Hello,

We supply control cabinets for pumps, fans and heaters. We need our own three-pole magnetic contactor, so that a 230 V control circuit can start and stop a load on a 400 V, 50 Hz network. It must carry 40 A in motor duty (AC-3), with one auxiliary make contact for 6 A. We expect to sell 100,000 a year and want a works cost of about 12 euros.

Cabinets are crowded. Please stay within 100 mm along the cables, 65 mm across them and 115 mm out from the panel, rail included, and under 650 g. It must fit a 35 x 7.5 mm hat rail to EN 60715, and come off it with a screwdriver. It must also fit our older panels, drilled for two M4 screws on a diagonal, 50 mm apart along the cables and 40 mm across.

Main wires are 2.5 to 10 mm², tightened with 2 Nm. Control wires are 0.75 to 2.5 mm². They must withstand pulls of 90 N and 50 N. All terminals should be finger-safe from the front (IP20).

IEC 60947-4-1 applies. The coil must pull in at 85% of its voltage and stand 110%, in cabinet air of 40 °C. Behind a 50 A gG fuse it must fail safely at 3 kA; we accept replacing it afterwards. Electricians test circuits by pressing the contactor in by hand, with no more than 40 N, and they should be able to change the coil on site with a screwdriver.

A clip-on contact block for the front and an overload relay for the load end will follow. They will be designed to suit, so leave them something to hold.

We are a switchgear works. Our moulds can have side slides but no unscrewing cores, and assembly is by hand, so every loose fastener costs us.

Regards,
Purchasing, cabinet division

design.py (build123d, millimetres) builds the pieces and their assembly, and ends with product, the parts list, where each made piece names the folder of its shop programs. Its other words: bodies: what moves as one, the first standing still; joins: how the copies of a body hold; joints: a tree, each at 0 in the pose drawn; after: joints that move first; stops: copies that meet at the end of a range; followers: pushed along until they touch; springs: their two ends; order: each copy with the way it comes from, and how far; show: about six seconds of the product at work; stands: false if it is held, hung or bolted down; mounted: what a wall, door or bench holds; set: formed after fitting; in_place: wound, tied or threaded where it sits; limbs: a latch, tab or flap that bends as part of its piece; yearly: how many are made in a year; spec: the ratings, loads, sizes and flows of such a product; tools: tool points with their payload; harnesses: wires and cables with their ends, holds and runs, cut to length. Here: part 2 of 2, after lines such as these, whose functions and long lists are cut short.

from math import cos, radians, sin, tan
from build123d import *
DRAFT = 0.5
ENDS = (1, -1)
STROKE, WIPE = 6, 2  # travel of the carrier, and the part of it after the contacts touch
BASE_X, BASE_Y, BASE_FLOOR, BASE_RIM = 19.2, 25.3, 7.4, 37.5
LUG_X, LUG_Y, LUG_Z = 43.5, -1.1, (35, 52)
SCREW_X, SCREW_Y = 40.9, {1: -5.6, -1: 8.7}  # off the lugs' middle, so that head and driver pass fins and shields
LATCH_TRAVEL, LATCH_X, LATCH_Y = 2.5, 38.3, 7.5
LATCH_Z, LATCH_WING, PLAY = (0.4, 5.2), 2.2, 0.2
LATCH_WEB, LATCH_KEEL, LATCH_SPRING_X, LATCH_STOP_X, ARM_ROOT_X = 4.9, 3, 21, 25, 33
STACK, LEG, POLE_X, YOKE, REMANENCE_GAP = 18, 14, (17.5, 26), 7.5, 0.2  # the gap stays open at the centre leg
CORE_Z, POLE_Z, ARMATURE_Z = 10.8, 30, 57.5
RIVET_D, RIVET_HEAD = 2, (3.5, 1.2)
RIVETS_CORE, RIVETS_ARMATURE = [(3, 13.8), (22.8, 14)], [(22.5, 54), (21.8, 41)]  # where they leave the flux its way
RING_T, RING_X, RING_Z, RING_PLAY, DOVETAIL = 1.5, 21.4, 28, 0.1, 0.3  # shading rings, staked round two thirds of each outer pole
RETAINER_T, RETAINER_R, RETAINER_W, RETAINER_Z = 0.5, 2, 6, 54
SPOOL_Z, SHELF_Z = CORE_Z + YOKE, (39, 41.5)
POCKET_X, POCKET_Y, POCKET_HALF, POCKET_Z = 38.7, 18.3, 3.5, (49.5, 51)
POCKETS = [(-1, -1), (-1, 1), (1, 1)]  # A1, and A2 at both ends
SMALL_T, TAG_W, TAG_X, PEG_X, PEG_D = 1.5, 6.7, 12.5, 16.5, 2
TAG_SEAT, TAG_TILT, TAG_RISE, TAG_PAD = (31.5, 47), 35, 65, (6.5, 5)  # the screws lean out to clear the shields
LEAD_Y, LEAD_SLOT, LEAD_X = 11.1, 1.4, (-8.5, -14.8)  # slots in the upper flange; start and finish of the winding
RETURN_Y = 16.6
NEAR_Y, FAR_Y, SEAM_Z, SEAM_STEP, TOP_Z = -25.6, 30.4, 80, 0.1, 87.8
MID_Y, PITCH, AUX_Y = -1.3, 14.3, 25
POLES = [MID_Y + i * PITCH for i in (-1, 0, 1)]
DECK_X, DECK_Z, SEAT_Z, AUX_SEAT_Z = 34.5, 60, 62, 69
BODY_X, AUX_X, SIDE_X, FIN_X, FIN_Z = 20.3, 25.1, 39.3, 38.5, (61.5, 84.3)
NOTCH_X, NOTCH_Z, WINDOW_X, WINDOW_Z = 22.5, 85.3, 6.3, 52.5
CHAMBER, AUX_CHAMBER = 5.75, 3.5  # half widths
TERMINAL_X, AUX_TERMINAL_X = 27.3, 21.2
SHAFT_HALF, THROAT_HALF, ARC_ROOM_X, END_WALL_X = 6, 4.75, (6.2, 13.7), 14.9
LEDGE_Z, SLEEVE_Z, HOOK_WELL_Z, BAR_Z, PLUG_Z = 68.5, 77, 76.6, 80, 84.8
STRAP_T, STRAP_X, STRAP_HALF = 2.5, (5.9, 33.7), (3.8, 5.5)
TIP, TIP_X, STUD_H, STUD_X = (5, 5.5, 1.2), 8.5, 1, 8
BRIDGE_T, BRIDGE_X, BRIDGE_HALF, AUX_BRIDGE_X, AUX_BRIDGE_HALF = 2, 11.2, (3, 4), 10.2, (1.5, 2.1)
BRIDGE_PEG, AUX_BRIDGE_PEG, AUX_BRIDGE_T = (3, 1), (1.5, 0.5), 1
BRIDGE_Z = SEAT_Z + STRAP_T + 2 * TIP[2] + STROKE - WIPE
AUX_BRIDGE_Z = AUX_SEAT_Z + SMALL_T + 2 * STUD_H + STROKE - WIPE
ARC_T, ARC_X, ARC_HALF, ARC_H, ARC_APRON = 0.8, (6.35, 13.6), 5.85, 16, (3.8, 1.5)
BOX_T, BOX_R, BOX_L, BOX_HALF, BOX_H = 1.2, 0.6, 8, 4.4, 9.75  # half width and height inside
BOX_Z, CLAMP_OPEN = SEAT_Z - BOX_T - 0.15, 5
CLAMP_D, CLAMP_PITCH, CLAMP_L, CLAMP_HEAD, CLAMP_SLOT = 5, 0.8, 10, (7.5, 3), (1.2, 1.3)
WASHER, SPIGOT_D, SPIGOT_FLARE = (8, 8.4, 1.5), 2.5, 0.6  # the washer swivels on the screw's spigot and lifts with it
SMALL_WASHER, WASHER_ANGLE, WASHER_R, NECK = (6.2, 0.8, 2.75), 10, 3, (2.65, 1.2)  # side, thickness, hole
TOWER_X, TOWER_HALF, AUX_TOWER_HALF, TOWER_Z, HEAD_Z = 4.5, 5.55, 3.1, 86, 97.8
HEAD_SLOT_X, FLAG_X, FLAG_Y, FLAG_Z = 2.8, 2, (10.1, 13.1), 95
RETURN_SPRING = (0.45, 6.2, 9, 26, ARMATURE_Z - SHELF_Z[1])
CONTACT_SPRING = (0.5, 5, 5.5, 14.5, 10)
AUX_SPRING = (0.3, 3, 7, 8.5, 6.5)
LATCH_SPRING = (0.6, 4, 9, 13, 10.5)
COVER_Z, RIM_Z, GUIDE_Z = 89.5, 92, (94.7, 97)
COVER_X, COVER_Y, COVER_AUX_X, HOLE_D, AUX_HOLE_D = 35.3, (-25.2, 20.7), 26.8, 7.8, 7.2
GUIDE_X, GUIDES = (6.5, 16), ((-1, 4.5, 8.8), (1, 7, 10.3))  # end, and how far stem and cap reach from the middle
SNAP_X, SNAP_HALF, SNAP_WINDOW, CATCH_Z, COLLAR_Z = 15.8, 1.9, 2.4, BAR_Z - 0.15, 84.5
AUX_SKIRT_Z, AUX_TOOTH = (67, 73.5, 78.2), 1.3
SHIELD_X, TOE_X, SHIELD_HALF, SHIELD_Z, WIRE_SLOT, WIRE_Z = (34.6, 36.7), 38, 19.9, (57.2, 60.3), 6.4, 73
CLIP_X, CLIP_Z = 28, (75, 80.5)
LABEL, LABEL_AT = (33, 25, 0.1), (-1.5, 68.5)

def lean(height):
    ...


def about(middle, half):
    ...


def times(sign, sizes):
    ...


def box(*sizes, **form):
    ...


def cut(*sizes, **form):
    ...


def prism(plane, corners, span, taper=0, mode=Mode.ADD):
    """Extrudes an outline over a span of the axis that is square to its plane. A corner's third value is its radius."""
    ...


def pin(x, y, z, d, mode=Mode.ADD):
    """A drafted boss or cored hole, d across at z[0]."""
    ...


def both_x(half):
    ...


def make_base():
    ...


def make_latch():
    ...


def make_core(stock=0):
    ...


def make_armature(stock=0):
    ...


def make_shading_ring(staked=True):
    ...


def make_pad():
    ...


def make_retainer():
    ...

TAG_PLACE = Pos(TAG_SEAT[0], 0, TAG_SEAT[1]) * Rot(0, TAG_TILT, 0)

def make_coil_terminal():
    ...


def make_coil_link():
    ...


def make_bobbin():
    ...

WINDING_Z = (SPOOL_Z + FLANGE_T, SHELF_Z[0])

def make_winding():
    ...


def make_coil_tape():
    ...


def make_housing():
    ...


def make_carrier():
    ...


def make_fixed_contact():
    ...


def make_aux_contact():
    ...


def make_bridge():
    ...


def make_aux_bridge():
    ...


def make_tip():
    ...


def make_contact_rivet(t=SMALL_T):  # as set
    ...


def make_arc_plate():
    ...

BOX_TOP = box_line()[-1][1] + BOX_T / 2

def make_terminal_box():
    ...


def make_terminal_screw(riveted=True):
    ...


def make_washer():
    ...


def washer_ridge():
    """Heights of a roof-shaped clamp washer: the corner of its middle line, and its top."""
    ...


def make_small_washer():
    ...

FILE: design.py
def make_cover():
    near, far = COVER_Y
    with BuildPart() as cover:
        prism(Plane.XY, both_x([(COVER_X, near, 2), (COVER_X, far, 1.5), (COVER_AUX_X, far), (COVER_AUX_X, FAR_Y, 1.5)]), (TOP_Z, COVER_Z))
        fillet(cover.edges().group_by(Axis.Z)[-1], 0.8)
        # raised tray for an add-on block
        rim = [(13.3, NEAR_Y + 0.1), (13.3, POLES[0] - 2.8), (11.9, POLES[0] - 2.8), (11.9, POLES[0] + SNAP_WINDOW), (16.8, POLES[0] + SNAP_WINDOW), (16.8, far - 0.9), (13.3, far - 0.9), (13.3, FAR_Y)]
        prism(Plane.XY, both_x(rim), (TOP_Z, RIM_Z))
        fillet(cover.edges().group_by(Axis.Z)[-1].sort_by(Axis.Y)[0], 1.5)
        prism(Plane.XY, both_x([(11, -22), (11, -17), (GUIDE_X[0], -14.4), (GUIDE_X[0], 13.3), (11, 17.5), (11, 28)]), (COVER_Z, RIM_Z), mode=Mode.SUBTRACT)
        # guides: two rails and a catch at the supply end, a frame with a ramp at the load end
        for s, stem, cap in GUIDES:
            for side in ENDS:
                box(times(s, GUIDE_X), (MID_Y + side * stem, MID_Y + side * (stem + 1.6)), (RIM_Z, GUIDE_Z[0]), draft=(0, 0))
                box(times(s, GUIDE_X), (MID_Y + side * stem, MID_Y + side * cap), GUIDE_Z, draft=(0, 0))
        ramp = [(GUIDE_X[0], RIM_Z), (GUIDE_X[0], GUIDE_Z[1]), (GUIDE_X[0] + 1.3, GUIDE_Z[1]), (GUIDE_X[0] + 1.3, 94.5), (GUIDE_X[1], RIM_Z)]
        prism(Plane.XZ, ramp, about(MID_Y, 7))
        cut((-13.6, -GUIDE_X[0] + 1), about(MID_Y, 4.5), (COVER_Z, RIM_Z), draft=(0, 0))
        prism(Plane.XZ, [(-19.5, COVER_Z), (-16.8, RIM_Z), (-16, RIM_Z), (-16, COVER_Z)], about(MID_Y, 2.7))
        # a hollow plug laps the walls of each arc chamber and shuts its arc plate in
        for s in ENDS:
            for y in POLES:
                box(times(s, ARC_X), about(y, ARC_HALF), (TOP_Z, PLUG_Z))
                cut(times(s, (ARC_X[0] + 1.2, ARC_X[1] - 1.2)), about(y, ARC_HALF - 1.2), (PLUG_Z, RIM_Z - 0.4 if (s, y) == (1, MID_Y) else TOP_Z))
            for side in ENDS:  # the thick parts are cored between the plugs
                cut(times(s, (GUIDE_X[0] + 1.5, GUIDE_X[1] - 0.7)), about(MID_Y + side * PITCH / 2, 1.1), (TOP_Z, RIM_Z - 1.6))
        # opening for the head and the flag
        cut(about(0, TOWER_X + 0.4), about(MID_Y, TOWER_HALF + 0.4), (TOP_Z, COVER_Z), draft=(-1, -1))
        cut(about(0, FLAG_X + 0.4), (MID_Y - 8, FLAG_Y[1] + 0.4), (TOP_Z, COVER_Z), draft=(-1, -1))
        # tabs in the housing's notches
        box(about(0, NOTCH_X - PLAY), (NEAR_Y + 0.1, NEAR_Y + 2.1), (COVER_Z - 0.4, NOTCH_Z + 0.1), draft=(1, 0))
        box(about(0, NOTCH_X - PLAY), (FAR_Y - 1.4, FAR_Y), (TOP_Z, NOTCH_Z + 0.1))
        for s in ENDS:
            for y in POLES:
                pin(s * TERMINAL_X, y, (TOP_Z, COLLAR_Z), HOLE_D + 2.6)
                pin(s * TERMINAL_X, y, (COVER_Z, COLLAR_Z), HOLE_D, Mode.SUBTRACT)
            pin(s * AUX_TERMINAL_X, AUX_Y, (COVER_Z, TOP_Z), AUX_HOLE_D, Mode.SUBTRACT)
            box(times(s, (AUX_X + PLAY, COVER_AUX_X)), (AUX_Y - AUX_CHAMBER + PLAY, FAR_Y - 1.4), (TOP_Z, AUX_SKIRT_Z[2]))  # skirt of the auxiliary terminal
            for half, z in ((AUX_CHAMBER - 0.4, AUX_SKIRT_Z[1]), (AUX_TOOTH + 0.1, AUX_SKIRT_Z[0])):  # its tooth leaves two lanes, too narrow for a finger
                box(times(s, (AUX_X + PLAY, COVER_AUX_X)), about(AUX_Y, half), (TOP_Z, z))
            for y in POLES[::2]:  # snap hooks, each under a slit in the floor of its socket
                hook = [(SNAP_X + 0.1, TOP_Z), (SNAP_X, CATCH_Z), (SNAP_X - 0.8, CATCH_Z), (SNAP_X - 0.8, CATCH_Z - 0.5), (SNAP_X + 0.2, CATCH_Z - 2.8), (SNAP_X + 0.9, CATCH_Z - 2.8), (SNAP_X + 1.2, TOP_Z)]
                prism(Plane.XZ, [(s * x, z) for x, z in hook], about(y, SNAP_HALF))
                cut(times(s, (11.9, SNAP_X + 0.1)), about(y, SNAP_WINDOW), (COVER_Z, RIM_Z), draft=(-1, -1))
                cut(times(s, (END_WALL_X - 0.6, SNAP_X + 0.1)), about(y, SNAP_WINDOW), (TOP_Z, COVER_Z), draft=(0, 0))
    return cover.part


def make_shield():
    back, front = SHIELD_X
    with BuildPart() as shield:
        prism(Plane.XZ, [(back, SHIELD_Z[0]), (front, SHIELD_Z[0]), (front, FIN_Z[1] + 0.3), (back + 0.5, TOP_Z), (back, TOP_Z)], about(0, SHIELD_HALF))
        for side in ENDS:  # toes under the fins
            near, far = about(side * PITCH / 2, (PITCH - WIRE_SLOT) / 2 - 0.1)
            prism(Plane.XY, [(front, near), (TOE_X, near, 0.8), (TOE_X, far, 0.8), (front, far)], SHIELD_Z)
        for i in (-1, 0, 1):
            cut((back, front), about(i * PITCH, WIRE_SLOT / 2), (SHIELD_Z[0] - 5, WIRE_Z), along=0, draft=(-1, -1), r=3)
        for side in ENDS:
            cut((back, front), times(side, (PITCH, SHIELD_HALF + 1)), (SHIELD_Z[0] - 1, SHIELD_Z[1]), along=0, draft=(-1, -1))  # way for the driver of the coil's screws
            cut((back, front), about(side * PITCH / 2, 1.5), (FIN_Z[0] - PLAY, FIN_Z[1] + PLAY), along=0, draft=(-1, -1))
            # an arm that snaps into the barrier's groove
            arm = [(back, -0.15), (CLIP_X, -0.05), (CLIP_X, 0.75), (CLIP_X - 0.4, 0.75), (CLIP_X - 2, -0.3), (CLIP_X - 2, -1), (back, -1.25)]
            prism(Plane.XY, [(x, side * (CHAMBER + y)) for x, y in arm], CLIP_Z)
    return shield.part


def make_label():
    with BuildPart() as label:
        with BuildSketch():
            RectangleRounded(*LABEL[:2], 0.5)
        extrude(amount=LABEL[2])
    return label.part


def make_spring(size):
    with BuildPart() as spring:
        with BuildSketch():
            Circle(size[1] / 2)
            Circle(size[1] / 2 - size[0], mode=Mode.SUBTRACT)
        extrude(amount=size[4])
    return spring.part


def make_screw(d, length, head_d, head_h, point, neck=None):
    with BuildPart() as screw:
        Cylinder(head_d / 2, head_h, align=(Align.CENTER, Align.CENTER, Align.MIN))
        fillet(screw.edges().group_by(Axis.Z)[-1], 0.55 * head_h)
        with Locations((0, 0, head_h)):  # cross recess
            for turn in (0, 90):
                Box(0.55 * head_d, 0.12 * head_d, head_h, rotation=(0, 0, turn), mode=Mode.SUBTRACT)
        Cylinder(d / 2, length, align=(Align.CENTER, Align.CENTER, Align.MAX))
        chamfer(screw.edges().group_by(Axis.Z)[0], point)
        if neck:  # the thread, rolled after the washer is put on, keeps it captive
            with BuildSketch():
                Circle(d / 2)
                Circle(neck[0] / 2, mode=Mode.SUBTRACT)
            extrude(amount=-neck[1], mode=Mode.SUBTRACT)
    return screw.part


def make_rivet():  # as set
    with BuildPart() as rivet:
        with BuildSketch(Plane.XZ):
            with BuildLine():
                shank = Polyline((RIVET_HEAD[0] / 2, -STACK), (RIVET_D / 2, -STACK), (RIVET_D / 2, 0), (RIVET_HEAD[0] / 2, 0))
                axis = Line((0, -STACK - RIVET_HEAD[1]), (0, RIVET_HEAD[1]))
                for end in (0, 1):
                    TangentArc(axis @ end, shank @ end, tangent=(1, 0))
            make_face()
        revolve()
    return rivet.part


if __name__ == "__main__":
    def at_ends(y, z):
        return [Pos(0, y, z) * Rot(0, 0, turn) for turn in (0, 180)]

    straps = [place for y in POLES for place in at_ends(y, SEAT_Z)]
    aux_straps = at_ends(AUX_Y, AUX_SEAT_Z)
    bridges = [Pos(0, y, BRIDGE_Z) for y in POLES]
    clamps = [place * Pos(TERMINAL_X, 0, STRAP_T + CLAMP_OPEN + WASHER[2]) for place in straps]
    small_clamps = [place * Pos(AUX_TERMINAL_X, 0, SMALL_T) for place in aux_straps] + [Pos(0, side * POCKET_Y) * Rot(0, 0, 90 - 90 * s) * TAG_PLACE for s, side in POCKETS]
    tips = [place * Pos(TIP_X, 0, STRAP_T) for place in straps] + [place * Pos(s * TIP_X, 0) * Rot(180, 0, 0) for place in bridges for s in ENDS]
    rivets = [Pos(s * x, STACK / 2, z) * Rot(-90, 0, 0) for x, z in RIVETS_CORE + RIVETS_ARMATURE for s in ENDS]
    strap, aux_strap, main_bridge, tip, stud, rivet = make_fixed_contact(), make_aux_contact(), make_bridge(), make_tip(), make_contact_rivet(), make_rivet()
    bridge_stud = make_contact_rivet(AUX_BRIDGE_T)
    ring, arc_plate, shield, washer, small_washer = make_shading_ring(), make_arc_plate(), make_shield(), make_washer(), make_small_washer()
    return_spring, contact_spring = make_spring(RETURN_SPRING), make_spring(CONTACT_SPRING)
    cage, m5, m3, tapping = make_terminal_box(), make_terminal_screw(), make_screw(3, 6, 5.6, 2.4, 0.35, NECK), make_screw(2.9, 16, 5.5, 2.4, 1.1)
    assembly = Compound(children=[
        Location() * make_base(),  # Base-1
        Location() * make_latch(),  # Latch-1
        Pos(LATCH_SPRING_X, 0, LATCH_Z[1]) * Rot(0, 90, 0) * make_spring(LATCH_SPRING),  # Latch spring-1
        Pos(0, 0, BASE_FLOOR) * make_pad(),  # Shock pad-1
        Location() * make_core(),  # Core-1
        *[place * Pos((RING_X + POLE_X[1]) / 2, 0) * ring for place in at_ends(0, RING_Z)],  # Shading ring
        Location() * make_armature(),  # Armature-1
        *[place * rivet for place in rivets],  # Rivet
        Location() * make_bobbin(),  # Bobbin-1
        Location() * make_winding(),  # Winding-1
        Location() * make_coil_tape(),  # Coil tape-1
        Pos(0, -POCKET_Y) * Rot(0, 0, 180) * make_coil_terminal(),  # Coil terminal-1
        Pos(0, POCKET_Y) * make_coil_link(),  # Coil link-1
        *[Pos(0, side * RETURN_Y, SHELF_Z[1]) * return_spring for side in ENDS],  # Return spring
        Location() * make_housing(),  # Housing-1
        Location() * make_carrier(),  # Carrier-1
        Pos(0, 0, RETAINER_Z - RETAINER_T / 2) * make_retainer(),  # Retainer spring-1
        *[place * main_bridge for place in bridges],  # Contact bridge
        *[place * Pos(0, 0, BRIDGE_T) * contact_spring for place in bridges],  # Contact spring
        *[place * strap for place in straps],  # Fixed contact
        *[place * tip for place in tips],  # Contact tip
        *[place * Pos(0, 0, LEDGE_Z + ARC_H / 2 - SEAT_Z) * arc_plate for place in straps],  # Arc plate
        Pos(0, AUX_Y, AUX_BRIDGE_Z) * make_aux_bridge(),  # Auxiliary bridge-1
        Pos(0, AUX_Y, AUX_BRIDGE_Z + AUX_BRIDGE_T) * make_spring(AUX_SPRING),  # Auxiliary spring-1
        *[place * aux_strap for place in aux_straps],  # Auxiliary contact
        *[place * Pos(STUD_X, 0, SMALL_T) * stud for place in aux_straps],  # Contact rivet
        *[Pos(s * STUD_X, AUX_Y, AUX_BRIDGE_Z) * Rot(180, 0, 0) * bridge_stud for s in ENDS],  # Bridge rivet
        *[place * Pos(TERMINAL_X, 0, BOX_Z - SEAT_Z) * cage for place in straps],  # Terminal box
        *[place * Rot(180, 0, 0) * washer for place in clamps],  # Clamp washer
        *[place * m5 for place in clamps],  # Terminal screw
        *[place * small_washer for place in small_clamps],  # Small clamp washer
        *[place * Pos(0, 0, washer_ridge()[1]) * m3 for place in small_clamps],  # Control terminal screw
        *[Pos(s * SCREW_X, SCREW_Y[s], LUG_Z[1]) * tapping for s in ENDS],  # Housing screw
        *[place * shield for place in at_ends(MID_Y, 0)],  # Terminal shield
        Location() * make_cover(),  # Cover-1
        Pos(LABEL_AT[0], NEAR_Y + lean(SEAM_Z - LABEL_AT[1]), LABEL_AT[1]) * Rot(90 + DRAFT, 0, 0) * make_label(),  # Label-1
    ])


def copies(name, *numbers):
    return [f"{name}-{n}" for n in numbers]


def made(name, material, finish, **more):
    return {name: {"folder": name.lower().replace(" ", "_"), "material": material, "finish": finish, **more}}


UP, DOWN = [0, 0, 1], [0, 0, -1]
SIX, FOUR = range(1, 7), range(1, 5)
WAYS = {n: [1 if n % 2 else -1, 0, 0] for n in SIX}  # odd copies stand at the load end
POLE_BODIES = [(f"bridge {n}", f"Contact bridge-{n}", f"Contact spring-{n}", copies("Contact tip", 5 + 2 * n, 6 + 2 * n), f"Contact tip-{2 * n - 1}", y, BRIDGE_Z + BRIDGE_T, CONTACT_SPRING) for n, y in enumerate(POLES, 1)]
POLE_BODIES += [("auxiliary bridge", "Auxiliary bridge-1", "Auxiliary spring-1", copies("Bridge rivet", 1, 2), "Contact rivet-1", AUX_Y, AUX_BRIDGE_Z + AUX_BRIDGE_T, AUX_SPRING)]
TAG_AXIS = {s: [s * sin(radians(TAG_TILT)), 0, cos(radians(TAG_TILT))] for s in ENDS}
LEADS = [("A1", -1, "Coil terminal-1", LEAD_X[0]), ("A2", 1, "Coil link-1", LEAD_X[1])]
SEMS = "terminal screw M3 x 6 with captive square clamp washer"

product = {
    "name": "Three-pole AC contactor, 40 A",
    "yearly": 100000,
    "pieces": {
        **made("Base", "PA6-GF30 V0", "#9ba5b8 plastic"),
        **made("Housing", "PBT-GF30 V0", "#181515 plastic"),
        **made("Carrier", "PBT-GF30 V0", "#181515 plastic"),
        **made("Cover", "PA6 V0", "#f2f2f6 plastic"),
        **made("Terminal shield", "PA6 V0", "#e6e7f0 plastic"),
        **made("Bobbin", "PA6-GF30 V0", "#2f8fd8 plastic"),
        **made("Latch", "PA6-GF30 V0", "#b3201a plastic"),
        **made("Core", "electrical steel M400-50A", "steel"),
        **made("Armature", "electrical steel M400-50A", "steel"),
        **made("Shading ring", "copper ETP", "copper", set=True),
        **made("Shock pad", "rubber NBR", "black rubber"),
        **made("Retainer spring", "stainless spring steel 301", "stainless steel", flexible=True),
        **made("Winding", "copper winding", "copper"),
        **made("Coil tape", "insulation winding", "#5a3418 plastic"),
        **made("Coil terminal", "brass C260", "tin"),
        **made("Coil link", "brass C260", "tin"),
        **made("Fixed contact", "brass C260", "silver"),
        **made("Contact bridge", "copper ETP", "copper"),
        **made("Contact tip", "silver contact AgSnO2", "silver"),
        **made("Arc plate", "steel DC01", "nickel"),
        **made("Auxiliary contact", "brass C260", "silver"),
        **made("Auxiliary bridge", "brass C260", "brass"),
        **made("Terminal box", "steel DC01", "zinc steel", threads=[{"male": False, "d": CLAMP_D, "pitch": CLAMP_PITCH, "from": [0, 0, BOX_TOP], "to": [0, 0, BOX_T + BOX_H]}]),
        **made("Terminal screw", "cold-heading steel C10C", "zinc steel", set=True, threads=[{"male": True, "d": CLAMP_D, "pitch": CLAMP_PITCH, "from": [0, 0, 0], "to": [0, 0, CLAMP_L - 1]}]),
        **made("Clamp washer", "steel C45", "zinc steel"),
        **made("Return spring", "spring steel", "steel"),
        **made("Contact spring", "spring steel", "steel"),
        **made("Auxiliary spring", "spring steel", "steel"),
        **made("Latch spring", "spring steel", "steel"),
        **made("Label", "polyester film", "#c4c4dc plastic", flexible=True),
        "Rivet": {"bought": f"RIVET {RIVET_D}x{STACK}"},
        **{name: {"bought": f"silver contact rivet 3 x 1, shank 1.5 x {t + 1}, 6 A", "material": "copper", "finish": "silver", "grams": 0.1, "set": True}
           for name, t in (("Contact rivet", SMALL_T), ("Bridge rivet", AUX_BRIDGE_T))},
        "Control terminal screw": {"bought": SEMS, "material": "steel", "finish": "zinc steel", "grams": 0.7,
                                   "threads": [{"male": True, "d": 3, "pitch": 0.5, "from": [0, 0, -NECK[1]], "to": [0, 0, -6]}]},
        "Small clamp washer": {"bought": SEMS, "material": "steel", "finish": "zinc steel", "grams": 0.2},
        "Housing screw": {"bought": "TAPPING 2.9x16", "finish": "zinc steel"},
    },
    "bodies": {
        "frame": ["Base-1"],
        "carrier": ["Carrier-1", "Armature-1", "Retainer spring-1", *copies("Rivet", 5, 6, 7, 8)],
        **{body: [bridge_copy, *faces] for body, bridge_copy, _, faces, *_ in POLE_BODIES},
        "latch": ["Latch-1"],
    },
    "joins": [
        *[[f"Shading ring-{n}", "Core-1", "stake"] for n in (1, 2)],
        ["Winding-1", "Bobbin-1", "glue"], ["Coil tape-1", "Winding-1", "glue"],  # the wire is wound tight and varnished, the tape is adhesive
        ["Coil terminal-1", "Bobbin-1", "press"], ["Coil link-1", "Bobbin-1", "press"],  # on pegs; the housing's skirt then shuts them in
        ["Retainer spring-1", "Carrier-1", "snap"],
        *[[f"Contact tip-{n}", f"Fixed contact-{n}", "weld"] for n in SIX],  # resistance-welded by their silver backs, so that straps and bridges stay hard
        *[[f"Contact tip-{6 + n}", f"Contact bridge-{(n + 1) // 2}", "weld"] for n in SIX],
        *[[f"Contact rivet-{n}", f"Auxiliary contact-{n}", "stake"] for n in (1, 2)],
        *[[f"Bridge rivet-{n}", "Auxiliary bridge-1", "stake"] for n in (1, 2)],
        *[[f"Terminal screw-{n}", f"Clamp washer-{n}", "stake"] for n in SIX],
        *[[f"Fixed contact-{n}", "Housing-1", "press"] for n in SIX],  # their barbs bite into the plastic
        *[[f"Auxiliary contact-{n}", "Housing-1", "press"] for n in (1, 2)],
        *[[copy, "Housing-1", "snap"] for copy in ("Cover-1", "Terminal shield-1", "Terminal shield-2")],
        ["Label-1", "Housing-1", "glue"],
    ],
    "joints": [
        {"name": "stroke", "type": "slide", "on": "frame", "moves": "carrier", "at": [0, MID_Y, DECK_Z], "axis": DOWN, "range": [0, STROKE]},  # the coil's pull drives it
        *[{"name": body, "type": "slide", "on": "carrier", "moves": body, "at": [0, y, z], "axis": UP, "range": [0, WIPE]} for body, *_, y, z, _ in POLE_BODIES],
        {"name": "latch", "type": "slide", "on": "frame", "moves": "latch", "at": [LATCH_STOP_X, 0, LATCH_WING], "axis": [1, 0, 0], "range": [0, LATCH_TRAVEL]},
    ],
    "stops": [
        {"joint": "stroke", "at": 0, "between": ["Carrier-1", "Housing-1"]},
        {"joint": "stroke", "at": STROKE, "between": ["Armature-1", "Core-1"]},  # at the outer poles
        {"joint": "latch", "at": 0, "between": ["Latch-1", "Base-1"]},
        {"joint": "latch", "at": LATCH_TRAVEL, "between": ["barb 1", "Base-1"]},  # both barbs meet their shoulders
    ],
    "limbs": [{"name": f"barb {n}", "of": "Latch-1", "box": [[LATCH_STOP_X - LATCH_TRAVEL - 3, side * (LATCH_Y - 0.3) - 1.5, 0], [ARM_ROOT_X, side * (LATCH_Y - 0.3) + 1.5, BASE_FLOOR]],
               "at": [ARM_ROOT_X, side * (LATCH_Y - 0.6), LATCH_WING], "axis": [0, 0, side], "range": [0, 4]} for n, side in enumerate(ENDS, 1)],
    "followers": [{"joint": body, "between": [faces[0], fixed], "toward": -1} for body, _, _, faces, fixed, *_ in POLE_BODIES],  # each bridge lands on both its contacts
    "springs": [
        *[{"copy": f"Return spring-{n}", "from": ["frame", [0, side * RETURN_Y, SHELF_Z[1]]], "to": ["carrier", [0, side * RETURN_Y, ARMATURE_Z]]} for n, side in enumerate(ENDS, 1)],
        *[{"copy": spring, "from": [body, [0, y, z]], "to": ["carrier", [0, y, z + size[4]]]} for body, _, spring, _, _, y, z, size in POLE_BODIES],
        {"copy": "Latch spring-1", "from": ["latch", [LATCH_SPRING_X, 0, LATCH_Z[1]]], "to": ["frame", [LATCH_SPRING_X + LATCH_SPRING[4], 0, LATCH_Z[1]]]},
    ],
    "harnesses": [{
        "name": "Coil leads", "after": "Coil tape-1",
        "ends": {**{f"coil {name}": {"on": "Winding-1", "by": "lead", "at": [x, side * LEAD_Y, WINDING_Z[1]], "out": UP} for name, side, _, x in LEADS},
                 **{name: {"on": strip, "by": "solder", "at": [-TAG_X - 1, side * (POCKET_Y + 1), SHELF_Z[1] + SMALL_T], "out": UP} for name, side, strip, _ in LEADS}},
        "runs": [[f"coil {name}", 16, name] for name, *_ in LEADS],
        "wires": [[name, f"coil {name}.1", f"{name}.1", "AWG30 brown PTFE", 0.08] for name, *_ in LEADS]}],
    "order": [
        {"put": ["Base-1"]},
        {"put": ["Latch-1"], "from": [1, 0, 0], "travel": 25},
        {"put": ["Latch spring-1"], "from": UP, "travel": 45},
        {"put": ["Shock pad-1"], "from": UP, "travel": 45},
        {"group": "core", "steps": [{"put": ["Core-1"]}, {"put": copies("Rivet", *FOUR), "from": [0, 1, 0], "travel": 20}, {"put": copies("Shading ring", 1, 2), "from": UP, "travel": 5}]},
        {"put": ["@core"], "from": UP, "travel": 45},
        {"group": "coil", "steps": [
            {"put": ["Bobbin-1"]},
            {"put": ["Coil terminal-1", "Coil link-1"], "from": UP, "travel": 15},
            {"put": ["Winding-1"], "in_place": "wound"},
            {"put": ["Coil tape-1"], "in_place": "wound"},
            *[{"put": [f"Control terminal screw-{n}", f"Small clamp washer-{n}"], "from": TAG_AXIS[s], "travel": 15} for n, (s, _) in enumerate(POCKETS, 3)]]},
        {"put": ["@coil"], "from": UP, "travel": 35},
        {"put": copies("Return spring", 1, 2), "from": UP, "travel": 15},
        {"group": "moving system", "steps": [
            {"put": ["Carrier-1"]},
            *[step for body, bridge_copy, spring, faces, *_, size in POLE_BODIES for step in (
                {"group": body, "steps": [{"put": [bridge_copy]}, {"put": faces, "from": DOWN, "travel": 5}]},
                {"put": [f"@{body}"], "path": [[0, 0, 4.5 if size is CONTACT_SPRING else 3.5], [30, 0, 0]]},
                {"put": [spring], "from": [1, 0, 0], "travel": 20})],
            {"group": "armature", "steps": [{"put": ["Armature-1"]}, {"put": copies("Rivet", 5, 6, 7, 8), "from": [0, 1, 0], "travel": 20}]},
            {"put": ["@armature"], "from": DOWN, "travel": 12},
            {"put": ["Retainer spring-1"], "from": [0, 1, 0], "travel": 42}]},
        {"group": "contact block", "steps": [
            {"put": ["Housing-1"]},
            *[step for n in SIX for step in (
                {"group": f"clamp {n}", "steps": [{"put": [f"Terminal box-{n}"]}, {"put": [f"Terminal screw-{n}"], "from": UP, "travel": 8},
                                                  {"put": [f"Clamp washer-{n}"], "path": [[0, 0, -3], [12, 0, 0]]}]},
                {"put": [f"@clamp {n}"], "from": UP, "travel": 30})],
            {"put": ["@moving system"], "from": DOWN, "travel": 65},
            *[step for name, face, count in (("Fixed contact", "Contact tip", 6), ("Auxiliary contact", "Contact rivet", 2)) for n in range(1, count + 1) for step in (
                {"group": f"{name} {n}", "steps": [{"put": [f"{name}-{n}"]}, {"put": [f"{face}-{n}"], "from": UP, "travel": 5}]},
                {"put": [f"@{name} {n}"], "from": WAYS[n], "travel": 40})],
            *[{"put": [f"Control terminal screw-{n}", f"Small clamp washer-{n}"], "from": UP, "travel": 30} for n in (1, 2)],
            {"put": copies("Arc plate", *SIX), "from": UP, "travel": 25},
            *[{"put": [f"Terminal shield-{n}"], "from": WAYS[n], "travel": 20} for n in (1, 2)],
            {"put": ["Cover-1"], "from": UP, "travel": 25}]},
        {"put": ["@contact block"], "from": UP, "travel": 30},
        {"put": copies("Housing screw", 1, 2), "from": UP, "travel": 55},
        {"put": ["Label-1"], "from": [0, -1, 0], "travel": 5},
    ],
    "show": [{"move": {"stroke": STROKE}, "seconds": 1}, {"move": {"stroke": 0}, "seconds": 1}, {"move": {"stroke": STROKE}, "seconds": 1}, {"move": {"stroke": 0}, "seconds": 1},
             {"move": {"latch": LATCH_TRAVEL}, "seconds": 1}, {"move": {"latch": 0}, "seconds": 1}],
    "stands": False, "mounted": ["Base-1"],
    # 3 kA is conditional on a 50 A gG fuse, in type 1 coordination. IP20 holds for all terminals from the front
    "spec": {"volts": 400, "amps": 40, "hz": 50, "ka": 3, "watts_lost": 10, "ip": 20, "size": [87, 56, 98], "grams": 570,
             "mates": [["Base-1", "DIN foot"]],
             "loads": [{"on": "Fixed contact-1", "newtons": 90, "way": [1, 0, 0]}, {"on": "Auxiliary contact-1", "newtons": 50, "way": [1, 0, 0]}],  # pull of a wire
             "swap": {"pull": UP, "grip": "Housing-1", "release": "latch", "live": False, "tools": True}},
}
